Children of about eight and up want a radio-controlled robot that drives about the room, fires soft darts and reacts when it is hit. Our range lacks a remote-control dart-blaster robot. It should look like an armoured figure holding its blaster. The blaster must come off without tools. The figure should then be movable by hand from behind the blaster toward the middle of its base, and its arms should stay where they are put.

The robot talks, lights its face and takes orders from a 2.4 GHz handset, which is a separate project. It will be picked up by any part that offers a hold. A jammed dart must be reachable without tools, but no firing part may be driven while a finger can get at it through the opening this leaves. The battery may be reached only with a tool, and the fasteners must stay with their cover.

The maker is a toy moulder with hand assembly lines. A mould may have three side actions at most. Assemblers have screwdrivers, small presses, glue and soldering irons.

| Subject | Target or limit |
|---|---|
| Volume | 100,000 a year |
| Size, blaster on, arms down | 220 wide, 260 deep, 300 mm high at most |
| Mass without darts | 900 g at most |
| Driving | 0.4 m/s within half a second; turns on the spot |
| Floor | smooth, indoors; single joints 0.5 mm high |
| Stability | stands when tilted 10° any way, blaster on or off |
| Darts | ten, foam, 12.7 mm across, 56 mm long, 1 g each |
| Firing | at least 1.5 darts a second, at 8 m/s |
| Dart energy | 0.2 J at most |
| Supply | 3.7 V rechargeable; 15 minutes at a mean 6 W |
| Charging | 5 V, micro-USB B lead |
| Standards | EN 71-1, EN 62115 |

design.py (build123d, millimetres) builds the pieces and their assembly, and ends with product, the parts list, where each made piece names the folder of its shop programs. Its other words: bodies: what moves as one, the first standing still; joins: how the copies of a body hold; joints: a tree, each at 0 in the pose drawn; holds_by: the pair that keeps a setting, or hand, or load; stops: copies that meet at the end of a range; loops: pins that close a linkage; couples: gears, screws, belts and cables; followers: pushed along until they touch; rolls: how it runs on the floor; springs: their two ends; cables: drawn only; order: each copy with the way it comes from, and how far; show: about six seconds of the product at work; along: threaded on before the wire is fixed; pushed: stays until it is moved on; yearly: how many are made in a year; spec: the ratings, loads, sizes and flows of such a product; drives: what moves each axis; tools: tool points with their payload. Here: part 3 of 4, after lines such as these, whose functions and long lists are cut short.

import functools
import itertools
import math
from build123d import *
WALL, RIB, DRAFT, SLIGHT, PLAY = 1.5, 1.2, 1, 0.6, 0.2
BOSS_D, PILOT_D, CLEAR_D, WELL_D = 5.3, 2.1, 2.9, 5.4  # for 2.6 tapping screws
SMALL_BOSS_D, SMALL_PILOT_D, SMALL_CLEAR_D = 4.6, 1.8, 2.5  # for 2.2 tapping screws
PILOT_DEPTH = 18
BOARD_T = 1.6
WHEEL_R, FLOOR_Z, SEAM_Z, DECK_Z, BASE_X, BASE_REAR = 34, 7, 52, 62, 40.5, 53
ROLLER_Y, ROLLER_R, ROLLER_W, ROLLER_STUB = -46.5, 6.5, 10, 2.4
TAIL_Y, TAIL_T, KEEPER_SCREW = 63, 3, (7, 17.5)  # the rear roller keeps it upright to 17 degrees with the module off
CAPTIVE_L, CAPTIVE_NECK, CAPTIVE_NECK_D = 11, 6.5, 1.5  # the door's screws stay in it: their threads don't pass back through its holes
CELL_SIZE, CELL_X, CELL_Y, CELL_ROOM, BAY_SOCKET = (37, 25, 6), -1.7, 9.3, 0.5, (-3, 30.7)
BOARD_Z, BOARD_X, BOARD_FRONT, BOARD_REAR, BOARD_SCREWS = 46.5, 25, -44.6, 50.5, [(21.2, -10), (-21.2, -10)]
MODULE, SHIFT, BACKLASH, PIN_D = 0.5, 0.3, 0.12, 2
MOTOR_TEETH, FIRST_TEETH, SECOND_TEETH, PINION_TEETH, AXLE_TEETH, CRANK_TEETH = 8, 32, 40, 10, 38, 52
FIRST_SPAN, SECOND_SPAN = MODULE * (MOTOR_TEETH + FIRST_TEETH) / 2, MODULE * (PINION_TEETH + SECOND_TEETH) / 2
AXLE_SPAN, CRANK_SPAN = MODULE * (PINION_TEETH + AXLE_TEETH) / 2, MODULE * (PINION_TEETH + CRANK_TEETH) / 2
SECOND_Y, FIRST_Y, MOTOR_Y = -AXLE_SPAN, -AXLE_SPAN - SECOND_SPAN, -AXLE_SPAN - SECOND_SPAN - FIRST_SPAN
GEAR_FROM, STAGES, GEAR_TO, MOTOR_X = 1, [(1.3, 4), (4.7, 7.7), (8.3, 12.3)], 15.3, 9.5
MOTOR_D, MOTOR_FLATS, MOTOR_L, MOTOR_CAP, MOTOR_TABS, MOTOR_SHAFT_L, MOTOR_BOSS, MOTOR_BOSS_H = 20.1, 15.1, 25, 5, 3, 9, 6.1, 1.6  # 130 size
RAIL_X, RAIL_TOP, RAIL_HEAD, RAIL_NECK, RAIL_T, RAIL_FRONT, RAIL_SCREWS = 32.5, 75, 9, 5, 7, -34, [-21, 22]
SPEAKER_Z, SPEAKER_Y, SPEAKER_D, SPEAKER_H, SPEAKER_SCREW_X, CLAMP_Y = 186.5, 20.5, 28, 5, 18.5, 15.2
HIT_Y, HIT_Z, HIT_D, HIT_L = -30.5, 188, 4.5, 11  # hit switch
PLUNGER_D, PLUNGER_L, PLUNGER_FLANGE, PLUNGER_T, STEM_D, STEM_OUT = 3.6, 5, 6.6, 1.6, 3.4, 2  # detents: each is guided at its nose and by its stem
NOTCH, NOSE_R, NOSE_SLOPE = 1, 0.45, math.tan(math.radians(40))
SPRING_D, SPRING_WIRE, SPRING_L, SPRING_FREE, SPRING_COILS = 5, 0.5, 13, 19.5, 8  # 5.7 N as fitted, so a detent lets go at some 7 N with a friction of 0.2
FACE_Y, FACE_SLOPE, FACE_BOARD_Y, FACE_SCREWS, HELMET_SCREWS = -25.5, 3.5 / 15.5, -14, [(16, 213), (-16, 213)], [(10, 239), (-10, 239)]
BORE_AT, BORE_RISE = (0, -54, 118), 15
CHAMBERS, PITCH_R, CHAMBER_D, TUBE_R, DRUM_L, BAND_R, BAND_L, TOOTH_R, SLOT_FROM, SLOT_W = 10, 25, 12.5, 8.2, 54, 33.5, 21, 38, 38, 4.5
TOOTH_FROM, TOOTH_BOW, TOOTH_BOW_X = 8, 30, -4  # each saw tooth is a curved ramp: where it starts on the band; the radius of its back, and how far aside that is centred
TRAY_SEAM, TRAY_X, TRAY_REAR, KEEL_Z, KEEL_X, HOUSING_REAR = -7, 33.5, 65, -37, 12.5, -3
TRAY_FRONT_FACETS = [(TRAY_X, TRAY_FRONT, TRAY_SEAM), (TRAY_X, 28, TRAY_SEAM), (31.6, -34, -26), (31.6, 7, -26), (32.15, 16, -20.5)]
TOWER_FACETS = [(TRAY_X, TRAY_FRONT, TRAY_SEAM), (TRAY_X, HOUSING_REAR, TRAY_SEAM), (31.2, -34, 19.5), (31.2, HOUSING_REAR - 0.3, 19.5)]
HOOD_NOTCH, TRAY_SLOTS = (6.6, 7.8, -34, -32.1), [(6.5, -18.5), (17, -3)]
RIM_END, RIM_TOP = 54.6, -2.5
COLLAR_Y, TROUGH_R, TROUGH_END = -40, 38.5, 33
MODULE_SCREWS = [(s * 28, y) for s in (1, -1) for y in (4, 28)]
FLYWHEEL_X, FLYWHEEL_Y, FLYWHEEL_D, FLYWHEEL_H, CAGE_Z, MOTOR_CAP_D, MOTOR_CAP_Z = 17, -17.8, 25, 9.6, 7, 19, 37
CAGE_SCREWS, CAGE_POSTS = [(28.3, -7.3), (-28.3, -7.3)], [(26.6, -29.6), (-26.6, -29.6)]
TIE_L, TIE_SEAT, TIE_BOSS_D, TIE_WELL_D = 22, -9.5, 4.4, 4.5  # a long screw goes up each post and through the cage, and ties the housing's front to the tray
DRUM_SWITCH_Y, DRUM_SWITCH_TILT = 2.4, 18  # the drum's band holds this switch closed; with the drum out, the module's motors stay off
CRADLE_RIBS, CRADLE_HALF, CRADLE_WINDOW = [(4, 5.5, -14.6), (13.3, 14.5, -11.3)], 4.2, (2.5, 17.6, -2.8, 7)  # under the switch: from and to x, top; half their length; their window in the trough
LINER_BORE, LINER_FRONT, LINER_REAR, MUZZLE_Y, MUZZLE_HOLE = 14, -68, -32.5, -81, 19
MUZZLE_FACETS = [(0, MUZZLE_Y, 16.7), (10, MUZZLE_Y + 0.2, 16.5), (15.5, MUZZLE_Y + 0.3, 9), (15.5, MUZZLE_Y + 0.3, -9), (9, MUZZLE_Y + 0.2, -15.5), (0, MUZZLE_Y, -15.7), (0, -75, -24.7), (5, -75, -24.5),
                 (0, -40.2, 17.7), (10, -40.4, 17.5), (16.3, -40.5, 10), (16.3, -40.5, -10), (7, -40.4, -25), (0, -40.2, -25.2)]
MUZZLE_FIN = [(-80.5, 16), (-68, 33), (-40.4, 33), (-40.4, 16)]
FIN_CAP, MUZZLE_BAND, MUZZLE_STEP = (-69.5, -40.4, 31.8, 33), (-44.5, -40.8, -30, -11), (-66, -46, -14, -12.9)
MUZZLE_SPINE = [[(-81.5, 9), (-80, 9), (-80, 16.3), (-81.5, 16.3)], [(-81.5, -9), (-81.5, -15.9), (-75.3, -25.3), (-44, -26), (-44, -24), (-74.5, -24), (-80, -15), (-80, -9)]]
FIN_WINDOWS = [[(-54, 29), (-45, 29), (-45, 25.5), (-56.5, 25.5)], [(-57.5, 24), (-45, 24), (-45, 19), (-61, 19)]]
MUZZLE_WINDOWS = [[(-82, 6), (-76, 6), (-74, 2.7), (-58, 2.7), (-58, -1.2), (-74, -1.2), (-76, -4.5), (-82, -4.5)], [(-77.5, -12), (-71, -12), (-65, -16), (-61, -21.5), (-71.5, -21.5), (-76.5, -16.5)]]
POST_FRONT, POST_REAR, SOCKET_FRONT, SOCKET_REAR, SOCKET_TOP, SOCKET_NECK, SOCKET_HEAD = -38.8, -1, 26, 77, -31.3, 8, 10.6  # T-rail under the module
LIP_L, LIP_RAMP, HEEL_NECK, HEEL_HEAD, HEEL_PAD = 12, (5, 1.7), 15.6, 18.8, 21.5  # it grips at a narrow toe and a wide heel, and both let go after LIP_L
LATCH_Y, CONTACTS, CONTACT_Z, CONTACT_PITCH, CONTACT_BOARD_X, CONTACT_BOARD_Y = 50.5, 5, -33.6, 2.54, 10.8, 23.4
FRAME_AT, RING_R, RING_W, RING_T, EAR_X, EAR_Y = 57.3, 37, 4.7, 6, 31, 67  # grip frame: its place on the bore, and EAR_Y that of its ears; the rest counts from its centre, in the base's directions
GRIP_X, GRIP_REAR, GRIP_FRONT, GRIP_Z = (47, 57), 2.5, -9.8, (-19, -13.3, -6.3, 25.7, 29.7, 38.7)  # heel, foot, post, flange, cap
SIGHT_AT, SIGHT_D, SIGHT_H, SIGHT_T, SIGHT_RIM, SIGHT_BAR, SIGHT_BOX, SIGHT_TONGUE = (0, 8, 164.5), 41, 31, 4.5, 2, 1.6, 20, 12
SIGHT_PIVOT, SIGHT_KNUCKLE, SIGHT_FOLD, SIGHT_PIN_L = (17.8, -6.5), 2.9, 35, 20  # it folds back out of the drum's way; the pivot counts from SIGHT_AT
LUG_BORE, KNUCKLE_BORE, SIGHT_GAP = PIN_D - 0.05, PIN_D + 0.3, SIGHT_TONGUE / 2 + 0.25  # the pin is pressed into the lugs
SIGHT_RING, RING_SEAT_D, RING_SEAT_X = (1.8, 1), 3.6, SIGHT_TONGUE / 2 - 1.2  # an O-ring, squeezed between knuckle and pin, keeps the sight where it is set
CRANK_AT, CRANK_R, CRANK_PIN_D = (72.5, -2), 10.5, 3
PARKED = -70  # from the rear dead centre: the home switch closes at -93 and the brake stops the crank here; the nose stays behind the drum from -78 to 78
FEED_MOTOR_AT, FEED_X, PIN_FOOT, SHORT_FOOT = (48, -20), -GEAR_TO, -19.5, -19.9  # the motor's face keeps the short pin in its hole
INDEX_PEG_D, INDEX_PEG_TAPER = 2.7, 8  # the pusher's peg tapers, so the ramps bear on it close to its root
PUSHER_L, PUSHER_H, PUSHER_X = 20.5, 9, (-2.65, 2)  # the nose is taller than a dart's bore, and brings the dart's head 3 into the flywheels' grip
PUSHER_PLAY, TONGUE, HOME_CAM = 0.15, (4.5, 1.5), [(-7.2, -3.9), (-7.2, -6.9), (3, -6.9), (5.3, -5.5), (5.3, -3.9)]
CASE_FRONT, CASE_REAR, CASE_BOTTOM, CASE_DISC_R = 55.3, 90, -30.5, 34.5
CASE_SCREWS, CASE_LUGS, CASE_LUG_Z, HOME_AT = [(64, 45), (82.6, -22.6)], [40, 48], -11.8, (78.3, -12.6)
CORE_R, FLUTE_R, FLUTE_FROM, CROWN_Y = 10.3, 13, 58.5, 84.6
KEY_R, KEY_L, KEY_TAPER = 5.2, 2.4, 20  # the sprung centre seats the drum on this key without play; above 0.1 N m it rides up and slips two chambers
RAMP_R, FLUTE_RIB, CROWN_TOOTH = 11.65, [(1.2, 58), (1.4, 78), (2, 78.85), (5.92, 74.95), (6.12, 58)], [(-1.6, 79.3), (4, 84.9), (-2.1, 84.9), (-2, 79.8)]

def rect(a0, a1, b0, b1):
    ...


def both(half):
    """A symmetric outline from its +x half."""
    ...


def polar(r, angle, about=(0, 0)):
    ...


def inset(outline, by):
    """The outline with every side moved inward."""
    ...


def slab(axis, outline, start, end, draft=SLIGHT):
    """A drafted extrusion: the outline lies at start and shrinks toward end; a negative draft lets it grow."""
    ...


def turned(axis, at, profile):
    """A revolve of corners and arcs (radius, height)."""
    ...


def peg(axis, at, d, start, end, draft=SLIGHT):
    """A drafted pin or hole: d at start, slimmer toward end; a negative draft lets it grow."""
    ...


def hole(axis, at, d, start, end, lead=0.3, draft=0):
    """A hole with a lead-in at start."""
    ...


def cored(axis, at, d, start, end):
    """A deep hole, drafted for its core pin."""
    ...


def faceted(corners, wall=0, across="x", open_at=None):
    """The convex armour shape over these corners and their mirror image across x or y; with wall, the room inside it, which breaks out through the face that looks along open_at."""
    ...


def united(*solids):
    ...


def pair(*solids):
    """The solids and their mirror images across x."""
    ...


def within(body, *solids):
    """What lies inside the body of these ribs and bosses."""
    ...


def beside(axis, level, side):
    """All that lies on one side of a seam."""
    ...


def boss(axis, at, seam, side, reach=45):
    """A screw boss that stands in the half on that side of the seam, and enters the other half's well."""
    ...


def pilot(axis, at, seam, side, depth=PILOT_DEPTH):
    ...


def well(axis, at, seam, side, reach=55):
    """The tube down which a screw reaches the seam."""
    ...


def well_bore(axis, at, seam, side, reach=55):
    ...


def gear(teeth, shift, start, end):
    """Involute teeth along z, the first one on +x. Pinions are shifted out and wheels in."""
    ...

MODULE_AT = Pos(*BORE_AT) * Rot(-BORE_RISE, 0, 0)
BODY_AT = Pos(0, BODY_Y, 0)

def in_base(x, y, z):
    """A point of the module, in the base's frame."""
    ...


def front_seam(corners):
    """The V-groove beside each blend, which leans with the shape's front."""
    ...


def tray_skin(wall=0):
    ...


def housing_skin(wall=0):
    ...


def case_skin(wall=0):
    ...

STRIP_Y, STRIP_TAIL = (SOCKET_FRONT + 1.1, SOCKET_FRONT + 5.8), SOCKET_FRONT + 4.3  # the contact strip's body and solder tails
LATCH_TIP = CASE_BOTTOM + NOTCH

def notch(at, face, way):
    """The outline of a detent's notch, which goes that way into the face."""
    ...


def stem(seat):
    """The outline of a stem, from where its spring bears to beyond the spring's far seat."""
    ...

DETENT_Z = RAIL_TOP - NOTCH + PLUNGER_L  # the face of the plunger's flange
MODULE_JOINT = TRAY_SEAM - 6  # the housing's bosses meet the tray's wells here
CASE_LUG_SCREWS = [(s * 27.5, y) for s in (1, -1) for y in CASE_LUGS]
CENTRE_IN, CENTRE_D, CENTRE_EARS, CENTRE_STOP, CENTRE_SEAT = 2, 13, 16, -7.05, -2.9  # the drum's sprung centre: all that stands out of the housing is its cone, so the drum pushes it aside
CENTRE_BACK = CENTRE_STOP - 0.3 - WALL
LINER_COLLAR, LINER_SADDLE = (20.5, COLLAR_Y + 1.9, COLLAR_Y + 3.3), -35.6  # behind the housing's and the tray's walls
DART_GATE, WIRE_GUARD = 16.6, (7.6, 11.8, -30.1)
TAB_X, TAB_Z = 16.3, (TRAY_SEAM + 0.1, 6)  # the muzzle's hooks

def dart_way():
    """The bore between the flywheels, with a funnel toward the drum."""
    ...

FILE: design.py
def make_module_tray():
    plate = CAGE_Z - WALL
    inside = [well("z", at, MODULE_JOINT, -1, 20) for at in MODULE_SCREWS] + [peg("z", at, SMALL_BOSS_D, CASE_LUG_Z, -33, -SLIGHT) for at in CASE_LUG_SCREWS]
    slot = [(9, CONTACT_BOARD_Y - BOARD_T - 0.15 - RIB), (12.2, CONTACT_BOARD_Y - BOARD_T - 0.15 - RIB), (12.2, CONTACT_BOARD_Y + 0.1 + RIB), (9, CONTACT_BOARD_Y + 0.1 + RIB)]
    inside += pair(slab("z", slot, -28, KEEL_Z, -0.5).cut(slab("z", rect(0, CONTACT_BOARD_X + 0.1, CONTACT_BOARD_Y - BOARD_T - 0.1, CONTACT_BOARD_Y + 0.05), KEEL_Z, -27, -0.5)))  # the contact board stands in these slots
    inside.append(slab("z", rect(-5, 5, LINER_SADDLE, LINER_SADDLE + RIB), TRAY_SEAM, -25, -0.5))  # saddle under the liner
    inside += [peg("z", at, TIE_WELL_D + 2 * WALL, TIE_SEAT + WALL, -26, -SLIGHT) for at in CAGE_POSTS]
    nest = DRUM_SWITCH_AT * slab("z", DETECTOR, -0.1, DETECTOR_T + 0.1, 0)
    inside += [slab("z", rect(x0, x1, DRUM_SWITCH_Y - CRADLE_HALF, DRUM_SWITCH_Y + CRADLE_HALF), top, -30, -0.5).cut(nest) for x0, x1, top in CRADLE_RIBS]  # the drum switch lies in these
    with BuildPart() as tray:
        add(tray_skin())
        add(tray_skin(WALL), mode=Mode.SUBTRACT)
        add(within(tray_skin(WALL / 2), *inside))
        add(pair(faceted([(x, y, z) for z, lean, end in ((TRAY_SEAM, 0, TRAY_REAR), (RIM_TOP, 0.1, TRAY_REAR - 3)) for x in (TRAY_X - 1.45 + lean, TRAY_X - 3 * lean) for y in (RIM_END + 0.1 + lean, end)], across="")))  # the housing's rim runs on
        add([peg("z", at, SMALL_BOSS_D, plate, -25, -0.5) for at in CAGE_SCREWS] + [peg("z", at, TIE_BOSS_D, plate, TIE_SEAT, -0.5) for at in CAGE_POSTS])
        add(within(tray_skin(WALL / 2).fuse(slab("z", rect(-9, 9, -34, 0), -10, 0, 0)), *pair(slab("z", rect(2.5, 2.5 + RIB, LINER_REAR + 0.2, -5), -5.5, -30, -0.5))))  # rails under the dart
        add(dart_way(), mode=Mode.SUBTRACT)
        add([well_bore("z", at, MODULE_JOINT, -1) for at in MODULE_SCREWS], mode=Mode.SUBTRACT)
        add([cored("z", at, SMALL_PILOT_D, CASE_LUG_Z, -18.8) for at in CASE_LUG_SCREWS] + [cored("z", at, SMALL_PILOT_D, plate, -6) for at in CAGE_SCREWS], mode=Mode.SUBTRACT)
        add([peg("z", at, 2.6, -26.5, -7.5) for at in CAGE_SCREWS], mode=Mode.SUBTRACT)
        add(peg("y", (0, 0), LINER_BORE + 3.2, COLLAR_Y - 1, LINER_SADDLE + 2, 0), mode=Mode.SUBTRACT)
        lips, wide = SOCKET_FRONT + LIP_L, SOCKET_HEAD + 0.3
        add(slab("z", both([(SOCKET_NECK + 0.15, SOCKET_FRONT), (SOCKET_NECK + 0.15, lips), (wide, lips), (wide, 70)]), KEEL_Z - 1, KEEL_Z + 2, 0), mode=Mode.SUBTRACT)  # T-slot
        add(slab("x", [(lips - 2, KEEL_Z + WALL), (lips, KEEL_Z + WALL), (lips, KEEL_Z + WALL - 0.6)], -wide, wide, 0), mode=Mode.SUBTRACT)  # its lead-in
        add(slab("z", rect(-wide, wide, 55, 70), KEEL_Z + WALL, -24, -SLIGHT), mode=Mode.SUBTRACT)
        add(slab("z", rect(-21.2, 21.2, 58, 70), CASE_BOTTOM, 0, -SLIGHT), mode=Mode.SUBTRACT)  # the feed case passes here
        add(pair(slab("x", [(-25.5, -27), (-21.5, -18), (-6.5, -18), (1.5, -27)], 30, 35, 0).cut(faceted(TRAY_FRONT_FACETS, 0.5))), mode=Mode.SUBTRACT)  # side panels
        add(front_seam(TRAY_FRONT_FACETS), mode=Mode.SUBTRACT)
        add([bore for at in CAGE_POSTS for bore in (peg("z", at, SMALL_CLEAR_D, plate, TIE_SEAT, -0.5), peg("z", at, TIE_WELL_D, TIE_SEAT, -27, -0.5))], mode=Mode.SUBTRACT)
        add(pair(*(slab("z", rect(x - 0.6, x + 0.6, y - 2, y + 2), -30, -23, 0) for x, y in TRAY_SLOTS)), mode=Mode.SUBTRACT)
    return tray.part


def make_module_housing():
    lean = 0.3 / (19.5 - TRAY_SEAM)
    behind = lambda y, end: slab("x", [(y + 11 * lean, TRAY_SEAM - 11), (y - 0.3, 19.5), (end + 4, 19.5), (end - 1, TRAY_SEAM - 11)], -45, 45, 0)
    drum = lambda r: peg("y", (0, PITCH_R), 2 * r, -10, 70, 0)
    with BuildPart() as housing:
        add(housing_skin())
        add(housing_skin(WALL), mode=Mode.SUBTRACT)
        add((drum(TROUGH_R + WALL) & behind(HOUSING_REAR - WALL, TROUGH_END)).cut(beside("z", -3, 1)))  # trough under the drum
        add([boss("z", at, MODULE_JOINT, 1, -3.5 - MODULE_JOINT) for at in MODULE_SCREWS])
        add(drum(TROUGH_R) & behind(HOUSING_REAR, 70), mode=Mode.SUBTRACT)
        add([pilot("z", at, MODULE_JOINT, 1, 9.5) for at in MODULE_SCREWS], mode=Mode.SUBTRACT)
        web = Pos(*CAGE_POSTS[0]) * Rot(0, 0, -50) * slab("z", rect(0, 4, -2, 2), CAGE_Z, 33, -0.5)  # joins the boss to the corner
        add(within(housing_skin(WALL / 2), *pair(united(peg("z", CAGE_POSTS[0], TIE_BOSS_D, CAGE_Z, 33, -0.5), web))))
        add([cored("z", at, SMALL_PILOT_D, CAGE_Z, CAGE_Z + 13) for at in CAGE_POSTS], mode=Mode.SUBTRACT)
        seat, bore = CENTRE_SEAT - SPRING_L, CENTRE_D / 2 + 0.15
        add([slab("z", rect(-0.6, 0.6, *ends), PITCH_R + r, 33, -SLIGHT) for ends, r in (((seat - 1, HOUSING_REAR - 1.2), bore), ((seat - 3, seat - 0.2), STEM_D / 2 + 0.15))])  # keep the drum's centre in its guides
        add(within(housing_skin(WALL / 2), slab("z", rect(-5, 5, LINER_SADDLE, LINER_SADDLE + RIB), -TRAY_SEAM, 20, -0.5)))  # saddle over the liner
        wall = (HOUSING_REAR - 3, HOUSING_REAR + 0.4)
        add([peg("y", (0, 0), DART_GATE, *wall, 0), slab("y", both([(DART_GATE / 2, 0), (DART_GATE / 2 + 0.2, -17)]), *wall, 0)], mode=Mode.SUBTRACT)  # the dart enters here
        add([peg("y", (0, PITCH_R), 2 * bore, *wall, 0), slab("y", both([(bore, PITCH_R), (bore + 0.25, 3)]), *wall, 0)], mode=Mode.SUBTRACT)
        add(slab("z", rect(-bore, bore, HOUSING_REAR, CENTRE_IN + 0.4), -17, -11, 0), mode=Mode.SUBTRACT)  # the trough passes the cone on its way down
        add(slab("z", rect(*CRADLE_WINDOW), -17, -8, 0), mode=Mode.SUBTRACT)
        add(slab("y", both([(TAB_X + 0.1, TAB_Z[1] + 0.1), (TAB_X + 0.3, TRAY_SEAM - 1)]), COLLAR_Y - 1, COLLAR_Y + 2.2, 0), mode=Mode.SUBTRACT)
        add(peg("y", (0, 0), LINER_BORE + 3.2, COLLAR_Y - 1, LINER_SADDLE + 2, 0), mode=Mode.SUBTRACT)
        add([*front_seam(TOWER_FACETS), *pair(slab("z", rect(*HOOD_NOTCH), 31.3, 35, -SLIGHT))], mode=Mode.SUBTRACT)
    return housing.part


def motor_section(grow, start, end, draft=0):
    """The can of a 130 motor, along z, with its flats toward y."""
    return (peg("z", (0, 0), MOTOR_D + 2 * grow, start, end, draft) & slab("z", rect(-20, 20, -MOTOR_FLATS / 2 - grow, MOTOR_FLATS / 2 + grow), start, end, draft)).solid()


def make_flywheel_cage():
    plate, places = CAGE_Z - WALL, [Pos(s * FLYWHEEL_X, FLYWHEEL_Y) * Rot(0, 0, 90) for s in (1, -1)]
    seat, bore = CENTRE_SEAT - SPRING_L, CENTRE_D / 2 + 0.15
    fork = lambda half, y, top, r: slab("z", rect(-half, half, y, y + 1.3), PITCH_R + top, CAGE_Z, -0.5).cut(peg("y", (0, PITCH_R), 2 * r, y - 1, y + 2, 0), slab("y", both([(r, PITCH_R), (r + 0.3, PITCH_R + 9)]), y - 1, y + 2, 0))
    with BuildPart() as cage:
        add(slab("z", both([(24.5, LINER_REAR), (30.4, -28), (30.4, -4.9)]), plate, CAGE_Z, 0))
        add([peg("z", at, TIE_BOSS_D, plate, CAGE_Z, 0) for at in CAGE_POSTS])
        add([place * motor_section(WALL, CAGE_Z, CAGE_Z + 9, SLIGHT) for place in places])
        add(slab("z", rect(-5.5, 5.5, LINER_REAR, -4.9), CAGE_Z, CAGE_Z + 1.6, 0))  # roof of the dart's way
        add([fork(CENTRE_EARS / 2 + 0.6, CENTRE_STOP + 0.05, 4, bore), fork(4, seat - 1.36, 3.5, STEM_D / 2 + 0.1)])  # the drum's centre drops into these forks with its spring
        add(slab("z", rect(-0.6, 0.6, seat - 1, CENTRE_STOP + 0.5), PITCH_R - bore, CAGE_Z, -0.5))
        add([place * motor_section(0.02, CAGE_Z, CAGE_Z + 10, -0.5) for place in places], mode=Mode.SUBTRACT)
        add(dart_way(), mode=Mode.SUBTRACT)
        add([hole("z", (s * FLYWHEEL_X, FLYWHEEL_Y), MOTOR_BOSS + 0.1, CAGE_Z, 4) for s in (1, -1)] + [hole("z", at, SMALL_CLEAR_D, 4, 9, 0) for at in CAGE_SCREWS + CAGE_POSTS], mode=Mode.SUBTRACT)
        x0, x1, y = WIRE_GUARD  # keeps the motors' wires off the flywheels
        add(pair(slab("z", rect(x0, x1, LINER_REAR + 0.1, y), -FLYWHEEL_H / 2 - 0.7, plate, -0.5)))
        add(pair(slab("z", rect(x0 + 0.95, x1 - 0.95, LINER_REAR - 1, y - 0.95), -6, 9, -0.5)), mode=Mode.SUBTRACT)
    return cage.part


def make_flywheel():
    r, half = FLYWHEEL_D / 2, FLYWHEEL_H / 2
    with BuildPart() as wheel:
        add(turned("z", (0, 0), [(0, half), (r - 0.5, half), (r - 0.05, half - 0.5), (r, 0), (r - 0.05, 0.5 - half), (r - 0.5, -half), (r - 1.9, -half), (r - 2, half - 1.6), (2.7, half - 1.6), (2.6, -2), (0, -2)]))
        add(hole("z", (0, 0), PIN_D - 0.04, half, -3), mode=Mode.SUBTRACT)  # pressed on the motor's shaft until its hub is flush with the end
    return wheel.part


def make_drum_centre():
    """It lies about the y axis, at its place along the bore. Its ears stop on the cage's fork when the drum is out."""
    r, face = CENTRE_D / 2, CENTRE_BACK + WALL
    cone = CENTRE_IN - (r - NOSE_R) * NOSE_SLOPE
    with BuildPart() as centre:
        add([turned("y", (0, 0), [(0, CENTRE_IN), (NOSE_R, CENTRE_IN), (r - 0.04, cone), (r, face), (0, face)]), slab("y", rect(-CENTRE_EARS / 2, CENTRE_EARS / 2, -r - 0.05, r + 0.05), face, CENTRE_BACK, 0)])
        add(turned("y", (0, 0), [(0, CENTRE_SEAT), (SPRING_D / 2 + 0.4, CENTRE_SEAT), (r - WALL, cone - 0.6), (r - WALL + 0.05, CENTRE_BACK), (0, CENTRE_BACK)]), mode=Mode.SUBTRACT)
        add(turned("y", (0, 0), [(0, CENTRE_SEAT), (STEM_D / 2 + 0.14, CENTRE_SEAT), *stem(CENTRE_SEAT)[1:]]))
    return centre.part


def make_barrel_liner():
    r, (d, front, rear) = LINER_BORE / 2, LINER_COLLAR
    bore = peg("y", (0, 0), LINER_BORE + 1, COLLAR_Y, rear + 1, 0)
    with BuildPart() as liner:
        add(turned("y", (0, 0), [(r + 0.3, LINER_FRONT), (r + 1.2, LINER_FRONT), (r + WALL, front), (r + 1.4, LINER_REAR - 0.1), (r + 0.5, LINER_REAR - 0.1), (r + 0.05, LINER_REAR - 1.5), (r, front)]))
        add(slab("y", rect(1.7 - TAB_X, TAB_X - 1.7, TAB_Z[0], TAB_Z[1] - 0.1), COLLAR_Y + 0.1, front, 0).cut(bore))  # closes the housing's notch
        add(peg("y", (0, 0), d, front, rear, 0).cut(bore))  # stops it going forward; the cage stops it going back
    return liner.part


def muzzle_room():
    """What the slide forms: the inside and the mouth."""
    hooks = slab("y", rect(WALL - TAB_X, TAB_X - WALL, -9, 9), COLLAR_Y - 0.6, COLLAR_Y + 6, -0.5)
    return united(faceted(MUZZLE_FACETS, WALL, open_at=(0, 1, 0)), hooks, peg("y", (0, 0), MUZZLE_HOLE, MUZZLE_Y - 0.6, MUZZLE_Y + 2.5, 0))


def make_muzzle():
    hook = [(TAB_X - 2, -42), (TAB_X - 0.05, -42), (TAB_X - 0.05, COLLAR_Y + 2), (TAB_X + 1.5, COLLAR_Y + 2), (TAB_X + 1.2, COLLAR_Y + 3.5), (TAB_X - 2, COLLAR_Y + 3.5)]
    with BuildPart() as muzzle:
        add([faceted(MUZZLE_FACETS), peg("y", (0, 0), MUZZLE_HOLE + 3.6, MUZZLE_Y + 1, MUZZLE_Y - 0.6, 0)])
        add(pair(slab("x", MUZZLE_FIN, 0, 2.2, 0), slab("z", hook, TAB_Z[0], TAB_Z[1] - 0.1, 0)))
        add(pair(slab("x", rect(*FIN_CAP), 0, 3, 0), *(slab("x", strip, 0, 2.2, 0) for strip in MUZZLE_SPINE)))
        add(slab("x", rect(*MUZZLE_BAND), -20, 20, 0) & faceted(MUZZLE_FACETS, -0.5))
        add(pair(slab("x", rect(*MUZZLE_STEP), 5, 20, 0).cut(faceted(MUZZLE_FACETS, 0.4))), mode=Mode.SUBTRACT)
        add(pair(slab("x", inset(MUZZLE_FIN, 1.6), 1.1, 3, 0).cut(beside("z", 18.2, -1))), mode=Mode.SUBTRACT)
        add([slab("x", window, -3, 3, 0) for window in FIN_WINDOWS] + pair(slab("x", MUZZLE_WINDOWS[0], 12.5, 20, -1), slab("x", MUZZLE_WINDOWS[1], 3, 20, -1)), mode=Mode.SUBTRACT)
        add(muzzle_room(), mode=Mode.SUBTRACT)
    return muzzle.part


def pentagon(r):
    return [polar(r, 90 + 72 * k) for k in range(5)]


def drum_key():
    """KEY_R is its reach at the drum's rear face."""
    return slab("y", inset(pentagon(KEY_R), -0.3 * math.tan(math.radians(KEY_TAPER))), DRUM_L + 0.3, DRUM_L - KEY_L, KEY_TAPER)


def saw_tooth(wall=0):
    """A ramp that rises round the band and drops off steeply; its front slopes down to the band. With a wall, the pocket that cores it from behind."""
    centre = (TOOTH_BOW_X, TOOTH_R - math.sqrt(TOOTH_BOW ** 2 - TOOTH_BOW_X ** 2))
    sector = slab("y", [(wall, 29), (wall, 40), (9 if wall else 20, 40), (9 if wall else 20, 25)], BAND_L, 0, DRAFT)
    slope = turned("y", (0, 0), [(0, TOOTH_FROM), (BAND_R - 0.5 - wall, TOOTH_FROM), (TOOTH_R + 1.5 - wall, BAND_L), (0, BAND_L)])
    tooth = (sector & peg("y", centre, 2 * (TOOTH_BOW - wall), BAND_L, 0, DRAFT) & slope).solid()
    return tooth.cut(peg("y", (0, 0), 2 * BAND_R - 0.7, BAND_L, 0, -DRAFT)).solid() if wall else tooth


def make_drum():
    """The origin is the middle of its front. The waist of each chamber grips a half-inch foam dart, 56 long."""
    pitch = 360 / CHAMBERS
    round_about = lambda solid, first=0, count=CHAMBERS: [Rot(0, first + k * 360 / count, 0) * solid for k in range(count)]
    tube = united(peg("y", (0, PITCH_R), 2 * TUBE_R, 2, DRUM_L, 0.55), peg("y", (0, PITCH_R), 2 * TUBE_R, 2, 0, 0))
    chamber = turned("y", (0, PITCH_R), [(0, -1), (CHAMBER_D / 2 + 0.4, -1), (CHAMBER_D / 2 + 0.19, 0), (CHAMBER_D / 2, BAND_L), (CHAMBER_D / 2 + 0.3, DRUM_L + 1), (0, DRUM_L + 1)])
    with BuildPart() as drum:
        add(turned("y", (0, 0), [(0, 2), (20, 2), (20, 0), (BAND_R - 0.22, 0), (BAND_R, BAND_L), (27.5, BAND_L), (27.1, DRUM_L), (20.4, DRUM_L), (19.8, 2 + WALL), (0, 2 + WALL)]))
        add(round_about(tube))
        add([*round_about(saw_tooth(), pitch / 2), *round_about(slab("y", rect(-0.8, 0.8, 26, BAND_R - 2), BAND_L, DRUM_L - 1, 0.55), pitch / 2)])  # saw teeth; ribs between the tubes
        add([peg("y", (0, 0), 2 * KEY_R + 1.4, DRUM_L, 3, -0.5), peg("y", (0, 0), 8, 0, 2.5, 0), *round_about(slab("y", rect(-RIB / 2, RIB / 2, 5, 21), 20, 3, -0.5), pitch / 2, 5)])
        add([*round_about(chamber), *round_about(saw_tooth(1.4), pitch / 2)], mode=Mode.SUBTRACT)
        add(round_about(slab("y", both([(0.9, 27.6), (3.2, BAND_R - 1.8)]), 0, BAND_L - WALL, 0.5), pitch / 2), mode=Mode.SUBTRACT)
        add(round_about(slab("y", rect(-SLOT_W / 2, SLOT_W / 2, PITCH_R + 4, BAND_R + 1), SLOT_FROM, DRUM_L + 1, -0.5)), mode=Mode.SUBTRACT)
        add([drum_key(), slab("y", pentagon(4.3), DRUM_L, 4, 0.5), turned("y", (0, 0), [(0, -1), (NOSE_R + (CENTRE_IN + 1) / NOSE_SLOPE, -1), (NOSE_R - 0.2 / NOSE_SLOPE, CENTRE_IN + 0.2), (0, CENTRE_IN + 0.2)])], mode=Mode.SUBTRACT)  # key socket; seat of the centre
    return drum.part


def sight_pin():
    """The sight's pivot, from the grip frame's centre."""
    return tuple(a + b - c for a, b, c in zip(SIGHT_AT[1:], SIGHT_PIVOT, in_base(0, FRAME_AT, PITCH_R)[1:]))


def ring_layer(start, end):
    """A layer square to the bore, counted from the front of the grip frame's ring."""
    return slab("x", [(z * math.tan(math.radians(BORE_RISE)) + y, z) for y, way in ((start, 1), (end, -1)) for z in (-45, 45)[::way]], -60, 60, 0)


def sight_lugs():
    y, z = sight_pin()
    return pair((slab("y", rect(SIGHT_GAP, SIGHT_PIN_L / 2, z - 2.8, z + 3.6), y - 6, y + 2.8) & ring_layer(RING_T, 30)).solid())


def sight_arm():
    """It lies on the grip frame's arch and reaches down behind it; the toe meets the arch when the sight is folded."""
    (y, z), r, half = SIGHT_PIVOT, SIGHT_KNUCKLE, SIGHT_TONGUE / 2
    toe = [polar(reach, 180 + angle + SIGHT_FOLD, SIGHT_PIVOT) for reach, angle in ((r + 0.1, -24), (6, -10), (6, 4))]
    side = [(SIGHT_T, 0), (y - 1.6, -0.12), (y - r + 0.2, z + 1), *toe, (y + 1, z - r - 1), (y + r, z - 1), (y + r - 0.5, 1), (y + 0.5, 2.2), (SIGHT_T, 2.45)]
    return slab("x", side, -10, 10, 0) & slab("y", rect(-half, half, -15, 5), SIGHT_T, 25)


def knuckle_bore(end):
    """The bore for the pin, drafted for its core, and the seat of the O-ring."""
    return united(peg("x", SIGHT_PIVOT, KNUCKLE_BORE, RING_SEAT_X + 0.5, -SIGHT_GAP), peg("x", SIGHT_PIVOT, RING_SEAT_D, RING_SEAT_X, end, 0))


def ear_screw():
    """The axis of the grip frame's screws, from its centre."""
    return tuple((Rot(-BORE_RISE, 0, 0) * Pos(0, EAR_Y - FRAME_AT, 0)).position)[1:]


def frame_ear(end):
    """The left one of the two ears that are screwed to the feed case, from the ring's back to end."""
    _, z = ear_screw()
    return slab("y", rect(EAR_X + 0.3, EAR_X + 2.3, z - 4, z + 4), 4, end)

def make_grip_frame():
    hoop = turned("y", (0, 0), [(RING_R - RING_W + 0.3, -10), (RING_R - 0.3, -10), (RING_R, 18), (RING_R - RING_W, 18)]).cut(slab("y", [(0, 0), (-40, -21), (-40, -45), (40, -45), (40, -21)], -20, 20, 0))
    leg = slab("y", [(29.4, -14), (33.8, -15), (29.5, -26.6), (25.2, -26.6)], 8, -10)
    (x0, x1), (heel, foot, post, flange, cap, top) = GRIP_X, GRIP_Z
    block = lambda outline, front, draft=1: slab("y", outline, GRIP_REAR, front, draft)
    pocket = lambda outline, front: slab("y", inset(outline, WALL - 0.1), GRIP_REAR + 2.5, front + WALL, 1)
    bridge = slab("y", rect(33, x0, foot + 0.4, post - 0.4), 5, -9, 1) & slab("z", [(33.5, 3), (38, 3), (44, GRIP_REAR), (x0, GRIP_REAR), (x0, -8), (38.5, -7), (33.5, -2)], heel, top, 0)
    grip = [block(rect(x0, x1, post - 1, flange + 1), GRIP_FRONT) & slab("z", [(x0 - 1, 5), (x0 - 1, GRIP_FRONT + 3.5), (x0 + 2.5, GRIP_FRONT), (x1 - 2.5, GRIP_FRONT), (x1 + 1, GRIP_FRONT + 3.5), (x1 + 1, 5)], heel, top, 0),
            block(rect(x0 - 1.5, x1 + 1.5, flange, cap), GRIP_FRONT - 3), block(rect(x0 - 2, x1 + 1.5, foot, post), GRIP_FRONT - 2), bridge,
            faceted([(x0, GRIP_REAR, cap - 1), (x1, GRIP_REAR, cap - 1), (x0 + 1, -10, cap - 0.5), (x1 - 1, -10, cap - 0.5), (x0 + 0.5, GRIP_REAR, top), (x1 - 0.5, GRIP_REAR, top), (x0 + 1.5, -4, top - 0.5), (x1 - 1.5, -4, top - 0.5)], across=""),
            faceted([(x0, GRIP_REAR, foot + 1), (x1, GRIP_REAR, foot + 1), (x0 + 1, -9, foot + 0.5), (x1 - 1, -9, foot + 0.5), (x0 + 1.5, GRIP_REAR, heel), (x1 - 1.5, GRIP_REAR, heel), (x0 + 2, -4, heel + 0.5), (x1 - 2, -4, heel + 0.5)], across="")]
    seat = SIGHT_AT[2] - in_base(0, FRAME_AT, PITCH_R)[2]
    with BuildPart() as frame:
        add(united(hoop.solid(), *pair(leg, frame_ear(-3)), slab("y", both([(9.5, RING_R - 3), (7.7, seat + 2.4)]), 18, 5)) & ring_layer(0, RING_T))
        add(pair(*grip, frame_ear(ear_screw()[0] + 3.5)))
        add(pair(pocket(rect(x0, x1, heel + 2, top - 1.5), -4), pocket(rect(x0, x1, foot, cap), GRIP_FRONT + 0.6)), mode=Mode.SUBTRACT)
        add(pair(peg("x", ear_screw(), SMALL_CLEAR_D, EAR_X, EAR_X + 3, 0)), mode=Mode.SUBTRACT)
        add(slab("y", rect(-SIGHT_GAP, SIGHT_GAP, seat - 0.05, seat + 5), 8, 18, -SLIGHT), mode=Mode.SUBTRACT)  # the sight's arm lies here
        add(sight_lugs())
        add(peg("x", sight_pin(), LUG_BORE, -SIGHT_PIN_L / 2, SIGHT_PIN_L / 2, 0), mode=Mode.SUBTRACT)
    return frame.part


def make_sight():
    """The origin is the middle of its lower front edge."""
    middle, box, bar = SIGHT_H / 2, SIGHT_BOX / 2, SIGHT_BAR / 2
    outline = lambda low, by, end, draft: peg("y", (0, middle), SIGHT_D - 2 * by, SIGHT_T, end, draft) & slab("y", rect(-25, 25, low, SIGHT_H - by), SIGHT_T, end, draft)
    with BuildPart() as sight:
        add(outline(0, 0, 0, DRAFT))
        add(outline(SIGHT_RIM + 1, SIGHT_RIM, -1, -3), mode=Mode.SUBTRACT)  # the lower bar is deeper, to carry the tongue
        with BuildSketch(Plane.XZ.offset(-SIGHT_T)):  # the graticule
            with Locations((0, middle)):
                RectangleRounded(SIGHT_BOX, SIGHT_BOX, 2.5)
                RectangleRounded(SIGHT_BOX - 2 * SIGHT_BAR, SIGHT_BOX - 2 * SIGHT_BAR, 2.5 - SIGHT_BAR, mode=Mode.SUBTRACT)
            for arm in (rect(-bar, bar, 1, middle), rect(-bar, bar, middle + box / 2, SIGHT_H - 1), rect(1 - SIGHT_D / 2, -box / 2, middle - bar, middle + bar), rect(box / 2, SIGHT_D / 2 - 1, middle - bar, middle + bar)):
                Polygon(*arm, align=None)
        extrude(amount=2.5)
        add(sight_arm())
        add(knuckle_bore(10), mode=Mode.SUBTRACT)
    return sight.part


# Feed

FIRST_AT = (FEED_MOTOR_AT[0] + FIRST_SPAN, FEED_MOTOR_AT[1])
TRAIN_SPAN = math.dist(FIRST_AT, CRANK_AT)
SECOND_AT = polar(SECOND_SPAN, math.degrees(math.atan2(CRANK_AT[1] - FIRST_AT[1], CRANK_AT[0] - FIRST_AT[0]) - math.acos((SECOND_SPAN ** 2 + TRAIN_SPAN ** 2 - CRANK_SPAN ** 2) / (2 * SECOND_SPAN * TRAIN_SPAN))), FIRST_AT)
YOKE_Y = polar(CRANK_R, PARKED, CRANK_AT)[0]
HOME_X, HOME_PITCH, JOURNAL_D, JOURNAL_L, CRANK_HUB = 2.6, 6.5, 3, 14, 3.4


def feed_case_half(side):
    """side is 1 for the left half and -1 for the right one, which carries the gears. Each seats one boss of the motor and guides one side of the pusher."""
    (motor_y, motor_z), guide = FEED_MOTOR_AT, PUSHER_X[0] - PUSHER_PLAY
    rib = lambda y0, y1, z0, z1, start=0: slab("x", rect(y0, y1, z0, z1), start, side * 34, -0.5)
    post = lambda at, d, start: peg("x", at, d, start, side * 34, -0.5)
    disc = peg("y", (0, PITCH_R), 2 * CASE_DISC_R, 50, 60, 0) & slab("z", both([(0, CASE_FRONT - 0.2), (36, CASE_FRONT + 0.15), (36, FRAME_AT - 0.35), (0, FRAME_AT)]), -9, 62, 0)
    inside = [(well if side > 0 else boss)("x", at, 0, side) for at in CASE_SCREWS] + [post((EAR_Y, PITCH_R), 5.4, side * 24)]
    inside += [rib(46.5, 54, -32, motor_z - MOTOR_FLATS / 2 - 0.2), rib(47, 49, motor_z + MOTOR_FLATS / 2 + 0.2, -9)]
    if side > 0:
        inside += [rib(56, 90, z, z + RIB, PUSHER_X[1] + PUSHER_PLAY) for z in (TONGUE[1] + PUSHER_PLAY, -TONGUE[1] - PUSHER_PLAY - RIB, 9.3)] + [post(SECOND_AT, 4.6, 0)]
        inside += [post((HOME_AT[0] + s * HOME_PITCH / 2, HOME_AT[1]), 3.4, HOME_X + 5.8) for s in (1, -1)]
    else:
        inside += [post(at, 4.8, FEED_X + GEAR_FROM - PLAY) for at in (FIRST_AT, SECOND_AT)] + [post(CRANK_AT, JOURNAL_D + 3, FEED_X + CRANK_HUB - PLAY / 2)]
        face = FEED_X + MOTOR_X - 0.05
        inside.append((post(FEED_MOTOR_AT, MOTOR_BOSS + 2.7, face) & rib(40, motor_y + 1.5, -30, -10, face)).cut(cored("x", FEED_MOTOR_AT, MOTOR_BOSS + 0.1, face, -22)))  # seat of the motor's boss, open toward the first gear
        funnel = slab("z", [(guide, 57.5), (guide - 0.7, 59), (guide + 1, 59)], -9, 9, 0)
        inside += [rib(56, 58.7, z - RIB / 2, z + RIB / 2, guide).cut(funnel) for z in (PUSHER_H / 2 - 1, 1 - PUSHER_H / 2)]  # take the pusher over from the crank's face
    with BuildPart() as case:
        add([case_skin(), disc, peg("x", (EAR_Y, PITCH_R), 6, side * (EAR_X + 0.2), side * 20, -SLIGHT)])
        add(slab("x", rect(CASE_LUGS[0] - 3.4, CASE_LUGS[1] + 3.4, CASE_LUG_Z, CASE_LUG_Z + 1.8), side * 20, side * 31, 0.5))
        add(slab("x", rect(CASE_FRONT + 1, TRAY_REAR - 1.7, RIM_TOP - 1.8, RIM_TOP - 0.2), side * 20, side * 31.8, 0.5))  # closes the tray under the grip frame
        hook = slab("x", rect(SOCKET_REAR - LIP_L + 0.2, SOCKET_REAR + 0.2, KEEL_Z - 0.2, CASE_BOTTOM + 1), 0, side * 21)  # grips the heel of the base's shoe
        lead = slab("x", [(SOCKET_REAR - 2, KEEL_Z + WALL + 0.1), (SOCKET_REAR + 1, KEEL_Z + WALL + 0.1), (SOCKET_REAR + 1, KEEL_Z + WALL - 0.9)], 0, side * (HEEL_HEAD + PLAY))
        add(hook.cut(slab("x", rect(60, 80, KEEL_Z + WALL - 0.2, CASE_BOTTOM - 0.02), 0, side * (HEEL_HEAD + PLAY)), slab("x", rect(60, 80, KEEL_Z - 1, KEEL_Z + 2), 0, side * (HEEL_NECK + PLAY), 0), lead))
        add([case_skin(WALL), beside("x", 0, -side)], mode=Mode.SUBTRACT)
        add(within(case_skin(WALL / 2), *inside))
        add([well_bore("x", at, 0, side) if side > 0 else pilot("x", at, 0, side, depth) for at, depth in zip(CASE_SCREWS, (15, PILOT_DEPTH))], mode=Mode.SUBTRACT)
        add(cored("x", (EAR_Y, PITCH_R), SMALL_PILOT_D, side * (EAR_X + 0.2), side * 25.2), mode=Mode.SUBTRACT)
        add([slab("x", rect(y - SMALL_CLEAR_D / 2, y + SMALL_CLEAR_D / 2, -14, -8), side * 26.3, side * 32, -SLIGHT) for y in CASE_LUGS], mode=Mode.SUBTRACT)
        add([peg("y", (0, PITCH_R), 11.25, 54, 58, 0), peg("y", (0, PITCH_R), 6.25, 87, 91, 0), slab("y", rect(guide, PUSHER_X[1] + PUSHER_PLAY, -PUSHER_H / 2 - 0.3, PUSHER_H / 2 + 0.3), 54, 58, 0)], mode=Mode.SUBTRACT)  # index barrel; pusher
        add(slab("x", notch(LATCH_Y, CASE_BOTTOM, 1), 0, side * 22, -SLIGHT), mode=Mode.SUBTRACT)
        if side > 0:
            add([peg("x", (HOME_AT[0] + s * HOME_PITCH / 2, HOME_AT[1]), 1.9, HOME_X + 5.8, HOME_X + 2.8, 0) for s in (1, -1)])
            add([slab("y", outline, 54, 58, 0) for outline in (rect(0, TONGUE[0] + PLAY, -TONGUE[1] - PUSHER_PLAY, TONGUE[1] + PUSHER_PLAY), rect(0, 6.9, -7.2, -3.6))], mode=Mode.SUBTRACT)  # the pusher's tongue and cam
            add([cored("x", SECOND_AT, PIN_D + 0.4, 0, PIN_FOOT + 36 + PLAY), hole("x", FEED_MOTOR_AT, MOTOR_BOSS + 0.1, 21 - WALL, 23)], mode=Mode.SUBTRACT)
            window = [(-8.4, -2.3), (-4.6, -2.3), (-4.6, 4.8), (4.6, 4.8), (4.6, -2.6), (10, -2.6), (10, 6.7), (-8.4, 6.7)]
            add(slab("x", [(motor_y + y, motor_z + z) for y, z in window], 18, 23, 0), mode=Mode.SUBTRACT)  # the motor's terminals; the loom's plug passes here
        else:
            add([hole("x", at, PIN_D - 0.03, FEED_X + GEAR_FROM - PLAY, foot) for at, foot in ((FIRST_AT, SHORT_FOOT), (SECOND_AT, PIN_FOOT))] + [hole("x", CRANK_AT, JOURNAL_D - 0.04, FEED_X + CRANK_HUB - PLAY / 2, PIN_FOOT)], mode=Mode.SUBTRACT)
    return case.part


def make_feed_case_left():
    return feed_case_half(1)


def make_feed_case_right():
    return feed_case_half(-1)


def make_crank_gear():
    low, high = STAGES[2]
    with BuildPart() as crank:
        add(gear(CRANK_TEETH, -SHIFT, low, high))
        add(turned("z", (0, 0), [(3.6, low - 1), (11, low - 1), (11, low + 2.2), (3.6, low + 2.2)]), mode=Mode.SUBTRACT)
        add(peg("z", (0, 0), 2 * CRANK_R + CRANK_PIN_D + 0.2, high, PUSHER_X[0] - PUSHER_PLAY - FEED_X, 0))  # smooth face that guides the pusher
        add([peg("z", (0, 0), JOURNAL_D + 3, low, CRANK_HUB, 0.5), peg("z", (CRANK_R, 0), CRANK_PIN_D, high, high + 3, 0)])
        add(peg("z", (0, 0), JOURNAL_D + 0.1, PIN_FOOT + JOURNAL_L - FEED_X + 0.4, CRANK_HUB - 1, -0.3), mode=Mode.SUBTRACT)  # blind, so the pin can't walk out
    return crank.part


def make_pusher():
    """The origin lies on the bore, in the middle of the yoke."""
    top, half, (right, left), nose = CRANK_AT[1] + CRANK_R + 3, PUSHER_H / 2, PUSHER_X, -PUSHER_L
    pointed = slab("z", [(right + 0.8, nose), (left - 0.8, nose), (TONGUE[0], nose + 3.3), (TONGUE[0], 4), (right, 4), (right, nose + 1.4)], -9, 9, 0)
    with BuildPart() as pusher:
        add(slab("x", [(nose, 1 - half), (nose + 1, -half), (-3, -half), (-3, half), (nose + 1, half), (nose, half - 1)], right, left, 0) & pointed)
        add(slab("x", rect(-4, 4, CRANK_AT[1] - CRANK_R - 1.5, top), right, left, 0))
        add([slab("x", rect(nose, 4, -TONGUE[1], TONGUE[1]), left, TONGUE[0], 0) & pointed, slab("x", HOME_CAM, left, 6.6)])  # guide tongue; cam for the home switch
        add(peg("z", (0, 0), INDEX_PEG_D, top, PITCH_R - CORE_R - 0.4, INDEX_PEG_TAPER))
        add(slab("x", rect(nose + 2.5, -4, 1.7 - half, half - 1.7), right, 0.3), mode=Mode.SUBTRACT)
        add(slab("x", rect(-CRANK_PIN_D / 2 - 0.1, CRANK_PIN_D / 2 + 0.1, -20, top - 1.3), -3, 0.3, 0), mode=Mode.SUBTRACT)
    return pusher.part


def index_teeth(outline, inner):
    """A tooth for each chamber, from its unrolled outline; the first follows the lowest flute."""
    middle = (min(s for s, _ in outline) + max(s for s, _ in outline)) / 2
    tooth = Solid.make_loft([Wire.make_polygon([(r * math.tan((s - middle) / RAMP_R), y, -r) for s, y in outline]) for r in (9, FLUTE_R + 0.5)], ruled=True)
    tooth = (tooth & peg("y", (0, 0), 2 * FLUTE_R, outline[0][1] + 30, 50, -0.0)).cut(peg("y", (0, 0), 2 * inner, 50, 95, 0))
    return [Rot(0, k * 360 / CHAMBERS - math.degrees(middle / RAMP_R), 0) * tooth for k in range(CHAMBERS)]


def make_index_barrel():
    """It lies about the y axis, at its place along the bore."""
    face = DRUM_L + 0.3
    with BuildPart() as barrel:
        add(turned("y", (0, 0), [(0, face), (5.5, face), (5.5, CASE_FRONT + 1.75), (FLUTE_R + 0.1, CASE_FRONT + 1.75), (FLUTE_R + 0.05, FLUTE_FROM), (CORE_R + 0.25, FLUTE_FROM), (CORE_R - 0.05, CROWN_Y), (CORE_R - 1.25, CROWN_Y), (CORE_R - 1.5, FLUTE_FROM), (3.9, FLUTE_FROM), (3.9, face + WALL), (0, face + WALL)]))
        add(within(peg("y", (0, 0), 2 * FLUTE_R, FLUTE_FROM, CROWN_Y, 0.5), *index_teeth(FLUTE_RIB, CORE_R - 0.6)))
        add(drum_key())
        add([peg("y", (0, 0), 4, face + 2, DRUM_L - KEY_L + WALL), slab("y", rect(-1.5, 1.5, 7, 12), CROWN_Y - 2.5, CROWN_Y + 1, 0)], mode=Mode.SUBTRACT)  # notch for the crown's key
    return barrel.part


def make_index_crown():
    back = CROWN_Y + 1.6
    with BuildPart() as crown:
        add(turned("y", (0, 0), [(0, CASE_REAR - 1.5), (1.6, CASE_REAR - 1.5), (1.7, CROWN_Y), (CORE_R - 2.6, CROWN_Y), (CORE_R - 2.5, CROWN_Y - 2.3), (CORE_R - 1.7, CROWN_Y - 2.3), (CORE_R - 1.35, CROWN_Y - 1.8), (CORE_R - 1.35, CROWN_Y), (FLUTE_R, CROWN_Y), (FLUTE_R, back),
                                 (4, back), (4, CASE_REAR - 1.6), (3, CASE_REAR - 1.6), (3, CASE_REAR), (0, CASE_REAR)]))
        add(within(peg("y", (0, 0), 2 * FLUTE_R, CROWN_Y, 75, 0.5).cut(peg("y", (0, 0), 2 * CORE_R + 0.3, CROWN_Y, 75, -0.5)), *index_teeth(CROWN_TOOTH, CORE_R - 0.6)))
        add(slab("y", rect(-1.4, 1.4, CORE_R - 2, CORE_R - 0.3), CROWN_Y, CROWN_Y - 2.3, 0))
    return crown.part


# Boards

# Sockets: use, ways, place, turn. On each board every kind of lead has its own number of ways, so unlike plugs can't be swapped
SOCKETS = {"BT1": ("Cell", 5, (17, 30), 90), "J2": ("Motor", 2, (17, 19), 90), "J3": ("Motor", 2, (-17, 19), -90), "J4": ("Module", 6, (-6, 18), 0),
           "J5": ("Face", 3, (0, 30), 180), "J7": ("Chest", 4, (-10.2, 30), 180)}
MODULE_SOCKETS = {"J1": ("Flywheel", 4, (-4.3, -21.5), -90), "J2": ("Feed", 5, (4.3, -21.5), 90)}
FACE_BOARD, FACE_WIRES = rect(-19.3, 19.3, 209.8, 233.5), [(x, 216) for x in (2.5, 0, -2.5)]
CONTACT_BOARD = rect(-CONTACT_BOARD_X, CONTACT_BOARD_X, KEEL_Z + WALL, PITCH_R - TROUGH_R - WALL - PLAY)
CONTACT_XS = [(k - (CONTACTS - 1) / 2) * CONTACT_PITCH for k in range(CONTACTS)]


def bare_board(outline, screws=(), d=SMALL_CLEAR_D):
    with BuildPart() as board:
        with BuildSketch() as blank:
            Polygon(*outline, align=None)
            fillet(blank.vertices(), 1)
            if screws:
                with Locations(*screws):
                    Circle(d / 2, mode=Mode.SUBTRACT)
        extrude(amount=BOARD_T)
    return board.part


def make_main_board():
    return bare_board(rect(-BOARD_X, BOARD_X, BOARD_FRONT, BOARD_REAR), BOARD_SCREWS, CLEAR_D)


def make_face_board():
    return bare_board(FACE_BOARD, FACE_SCREWS)


def make_contact_board():
    return bare_board(CONTACT_BOARD)


# Bought parts

MOTOR_TAB_X, FOAM_T, WAY_PITCH, PLUG_OUT, PLUG_Z, PLUG_GRIP, HOME_PRESSED = 6.6, 3, 2, 8.25, 2.4, 0.02, 1.1
DETECTOR, DETECTOR_T, DETECTOR_TIP = rect(-6.4, 6.4, -1.5, 5), 5.8, Vector(-1.5, 6.8 - HOME_PRESSED, 2.9)  # home and drum switch: the body, and the tip of the pressed button
LOW = (Align.CENTER, Align.CENTER, Align.MIN)
HIGH = (Align.CENTER, Align.CENTER, Align.MAX)


def make_motor():
    with BuildPart() as motor:
        add([motor_section(0, 0, MOTOR_CAP - MOTOR_L), motor_section(-0.5, MOTOR_CAP - MOTOR_L, -MOTOR_L)])
        fillet(motor.faces().sort_by(Axis.Z)[-1].edges(), 0.9)
        add(peg("z", (0, 0), MOTOR_BOSS, -MOTOR_L - MOTOR_TABS / 2, MOTOR_BOSS_H, 0))
        Cylinder(PIN_D / 2 + 0.02, 5.2, mode=Mode.SUBTRACT)
        with Locations((MOTOR_TAB_X, 0, -MOTOR_L), (-MOTOR_TAB_X, 0, -MOTOR_L)):
            Box(0.4, 2, MOTOR_TABS, align=HIGH)
        add(peg("z", (MOTOR_TAB_X - 1, 3), 1.6, -MOTOR_L, 0.3 - MOTOR_L, 0), mode=Mode.SUBTRACT)  # the dot marks its plus terminal
    return motor.part


def make_pin(length, start=0, d=PIN_D):
    with BuildPart() as pin:
        add(peg("z", (0, 0), d, start, start + length, 0))
        chamfer(pin.edges().filter_by(GeomType.CIRCLE), 0.2)
    return pin.part


def make_motor_shaft():
    return make_pin(MOTOR_SHAFT_L + 2.5, -2.5)


def make_screw(d, length, neck=0):
    """A pan-head tapping screw; a captive one has a plain neck."""
    head, high = {2.2: (4.2, 1.83), 2.6: (4.9, 2.16)}[d]
    shank = [(d / 2, -neck), (CAPTIVE_NECK_D / 2, -neck), (CAPTIVE_NECK_D / 2, 0)] if neck else [(d / 2, 0)]
    with BuildPart() as screw:
        add(turned("z", (0, 0), [(0, -length), (d / 10, -length), (d / 2, 0.8 * d - length), *shank, (head / 2, 0), (head / 2, high / 2), (head / 3, high), (0, high)]))
        with Locations(Pos(0, 0, high), Pos(0, 0, high) * Rot(0, 0, 90)):
            Box(d, d / 4, high / 2, align=HIGH, mode=Mode.SUBTRACT)
    return screw.part


def make_o_ring(bore=11.5, cord=1.5):
    with BuildPart() as ring:
        Torus((bore + cord) / 2, cord / 2)
    return ring.part


def make_cell():
    with BuildPart() as cell:
        Box(*CELL_SIZE, align=LOW)
        fillet(cell.edges().filter_by(Axis.X), 1.5)
    return cell.part


def make_foam_pad():
    with BuildPart() as pad:
        Box(24, 18, FOAM_T, align=HIGH)  # the cell squeezes it by a third
    return pad.part


def make_speaker():
    rim = SPEAKER_D / 2
    with BuildPart() as speaker:
        add(turned("z", (0, 0), [(0, -0.6), (1.5, -0.6), (4.9, -1.8), (rim - 2, -0.4), (rim - 2, 0), (rim, 0), (rim, -1.1), (11.7, -1.1), (11.4, -3.1), (6.75, -3.1), (6.75, -SPEAKER_H), (0, -SPEAKER_H)]))
        add(slab("z", rect(-2.6, 2.6, -10.7, -7.1), -3.1, -3.7, 0))  # terminals
    return speaker.part


def make_hit_switch():
    with BuildPart() as switch:
        Cylinder(HIT_D / 2, HIT_L, align=LOW)
        with Locations((-1, 0, HIT_L), (1, 0, HIT_L)):
            Cylinder(0.25, 3, align=LOW)
    return switch.part


def make_power_switch():
    """It hangs under the board; the origin lies on the board's underside."""
    with BuildPart() as switch:
        Box(8.6, 4.5, 4.4, align=HIGH)
        add(slab("y", rect(-2.1, 2.1, -3.05, -1.35), -3, -1.25, 0), mode=Mode.SUBTRACT)
    return switch.part


def make_power_lever():
    with BuildPart() as lever:
        add(slab("y", rect(-1, 1, -2.95, -1.45), -4.25, -1.3, 0))
    return lever.part


def make_usb_socket():
    """Micro-USB B; the origin lies on the board's upper face, under the middle of the mouth."""
    with BuildPart() as socket:
        add(slab("y", rect(-3.75, 3.75, 0, 2.5), -5, 0, 0))
        add(slab("y", both([(2.7, 0.35), (3.45, 1.1), (3.45, 2.15)]), -4, 1, 0), mode=Mode.SUBTRACT)
        add(slab("y", rect(-1.9, 1.9, 1.2, 1.8), -4.5, -0.6, 0))  # tongue with the contacts
    return socket.part


def make_home_switch():
    with BuildPart() as switch:
        add(slab("z", DETECTOR, 0, DETECTOR_T, 0))
        add([slab("z", rect(x - 0.25, x + 0.25, -5, -1.5), 2.3, 3.5, 0) for x in (-5.08, 0, 5.08)])
        add([peg("y", (DETECTOR_TIP.X, DETECTOR_TIP.Z), 1.7, 2.3, 6, 0), *(peg("z", (s * HOME_PITCH / 2, 0), 2, 0, 6, 0) for s in (1, -1))], mode=Mode.SUBTRACT)
    return switch.part


def make_home_button():
    """The parked pusher holds it in; the drum holds in that of the drum switch."""
    with BuildPart() as button:
        add(peg("y", (DETECTOR_TIP.X, DETECTOR_TIP.Z), 1.6, 4.1 - HOME_PRESSED, DETECTOR_TIP.Y, 0))
        fillet(button.edges().group_by(Axis.Y)[-1], 0.3)
    return button.part


def make_contact_strip():
    """Five sprung pins, pressed in as far as the module's board pushes them; in the module's frame."""
    foot, half = KEEL_Z - PLAY, CONTACTS * CONTACT_PITCH / 2
    with BuildPart() as strip:
        add(slab("z", rect(-half, half, *STRIP_Y), foot, SOCKET_TOP - 1.25, 0))
        add([s for x in CONTACT_XS for s in (turned("y", (x, CONTACT_Z), [(0, STRIP_Y[0]), (0.5, STRIP_Y[0]), (0.5, CONTACT_BOARD_Y + 0.3), (0.2, CONTACT_BOARD_Y), (0, CONTACT_BOARD_Y)]), peg("z", (x, STRIP_TAIL), 0.7, foot, foot - 2, 0))])
    return strip.part


def plug_shape(ways, grow=0):
    half = (ways - 1) * WAY_PITCH / 2 + 1.4 + grow
    return united(slab("y", rect(-half, half, 0.6 - grow, 4.2 + grow), -PLUG_OUT, -1.4, 0), slab("y", rect(-0.5 - grow, 0.5 + grow, 4, 4.8), -PLUG_OUT, -3, 0))


def make_plug(ways):
    """JST PH, 2 mm pitch, keyed by a rib; it lies as in its socket."""
    with BuildPart() as plug:
        add(plug_shape(ways))
    return plug.part


def make_wire_socket(ways):
    """JST PH, side entry; the origin lies on the board, in the middle of its pins."""
    half = (ways - 1) * WAY_PITCH / 2 + 1.95
    with BuildPart() as socket:
        add(slab("z", rect(-half, half, -6.25, 1.35), 0, 4.8, 0))
        add(plug_shape(ways, -PLUG_GRIP), mode=Mode.SUBTRACT)
    return socket.part


# Places

def pointing(at, way):
    """A place whose z looks that way."""
    return Location(Plane(at, z_dir=way))


def spot(place, x=0, y=0, z=0):
    return [round(v, 3) for v in (place * Pos(x, y, z)).position]


def heading(place, x, y, z):
    return [round(v, 5) for v in (place * Pos(x, y, z)).position - place.position]


def train(centres, last_teeth, last_angle):
    """Places of a last wheel, both clusters and the motor's pinion, with their teeth in mesh."""
    angles = [last_angle]
    for a, b, teeth, mate in zip(centres, centres[1:], (last_teeth, SECOND_TEETH, FIRST_TEETH), (PINION_TEETH, PINION_TEETH, MOTOR_TEETH)):
        line = math.degrees(math.atan2(b[1] - a[1], b[0] - a[0]))
        angles.append(line + 180 - (180 - (line - angles[-1]) * teeth) / mate)
    return [Pos(*centre) * Rot(0, 0, angle) for centre, angle in zip(centres, angles)]


X, Y, Z = [1, 0, 0], [0, 1, 0], [0, 0, 1]
HANDS = (("left", 1), ("right", -1))
ALONG_X = Plane.YZ.location
SIDES = [Pos(0, 0, WHEEL_R) * Rot(0, turn, 0) for turn in (0, 180)]
FEED_AT = MODULE_AT * Pos(FEED_X, 0, 0) * ALONG_X
TRAINS = [[side * ALONG_X * place for place in train([(y, 0) for y in (0, SECOND_Y, FIRST_Y, MOTOR_Y)], AXLE_TEETH, 0)] for side in SIDES]
TRAINS.append([FEED_AT * place for place in train([CRANK_AT, SECOND_AT, FIRST_AT, FEED_MOTOR_AT], CRANK_TEETH, PARKED)])
MOTORS = [side * ALONG_X * Pos(MOTOR_Y, 0, MOTOR_X) * Rot(0, 180, 90) for side in SIDES] + [FEED_AT * Pos(*FEED_MOTOR_AT, MOTOR_X) * Rot(0, 180, 0)]
MOTORS += [MODULE_AT * Pos(s * FLYWHEEL_X, FLYWHEEL_Y, CAGE_Z) * Rot(0, 180, 90) for _, s in HANDS]
DRUM_AT = MODULE_AT * Pos(0, 0, PITCH_R)
FRAME_PLACE = Pos(*in_base(0, FRAME_AT, PITCH_R))
PLUNGERS = [BODY_AT * pointing((RAIL_X, 0, DETENT_Z), (0, 0, -1)), MODULE_AT * Pos(0, LATCH_Y, LATCH_TIP - PLUNGER_L)]  # hip, module
SPRINGS = [place * Pos(0, 0, -SPRING_L) for place in (*(place * Pos(0, 0, -PLUNGER_T) for place in PLUNGERS), DRUM_AT * pointing((0, CENTRE_SEAT, 0), Y))]
ROLLERS = [Pos(0, y, 0) * Rot(0, 0, turn) for y, turn in ((ROLLER_Y, 0), (TAIL_Y, 180))]
SIGHT_PIN_AT = Pos(*SIGHT_AT) * Pos(0, *SIGHT_PIVOT) * ALONG_X
FACE_BOARD_AT = BODY_AT * Pos(0, FACE_BOARD_Y + BOARD_T, 0) * Plane.XZ.location
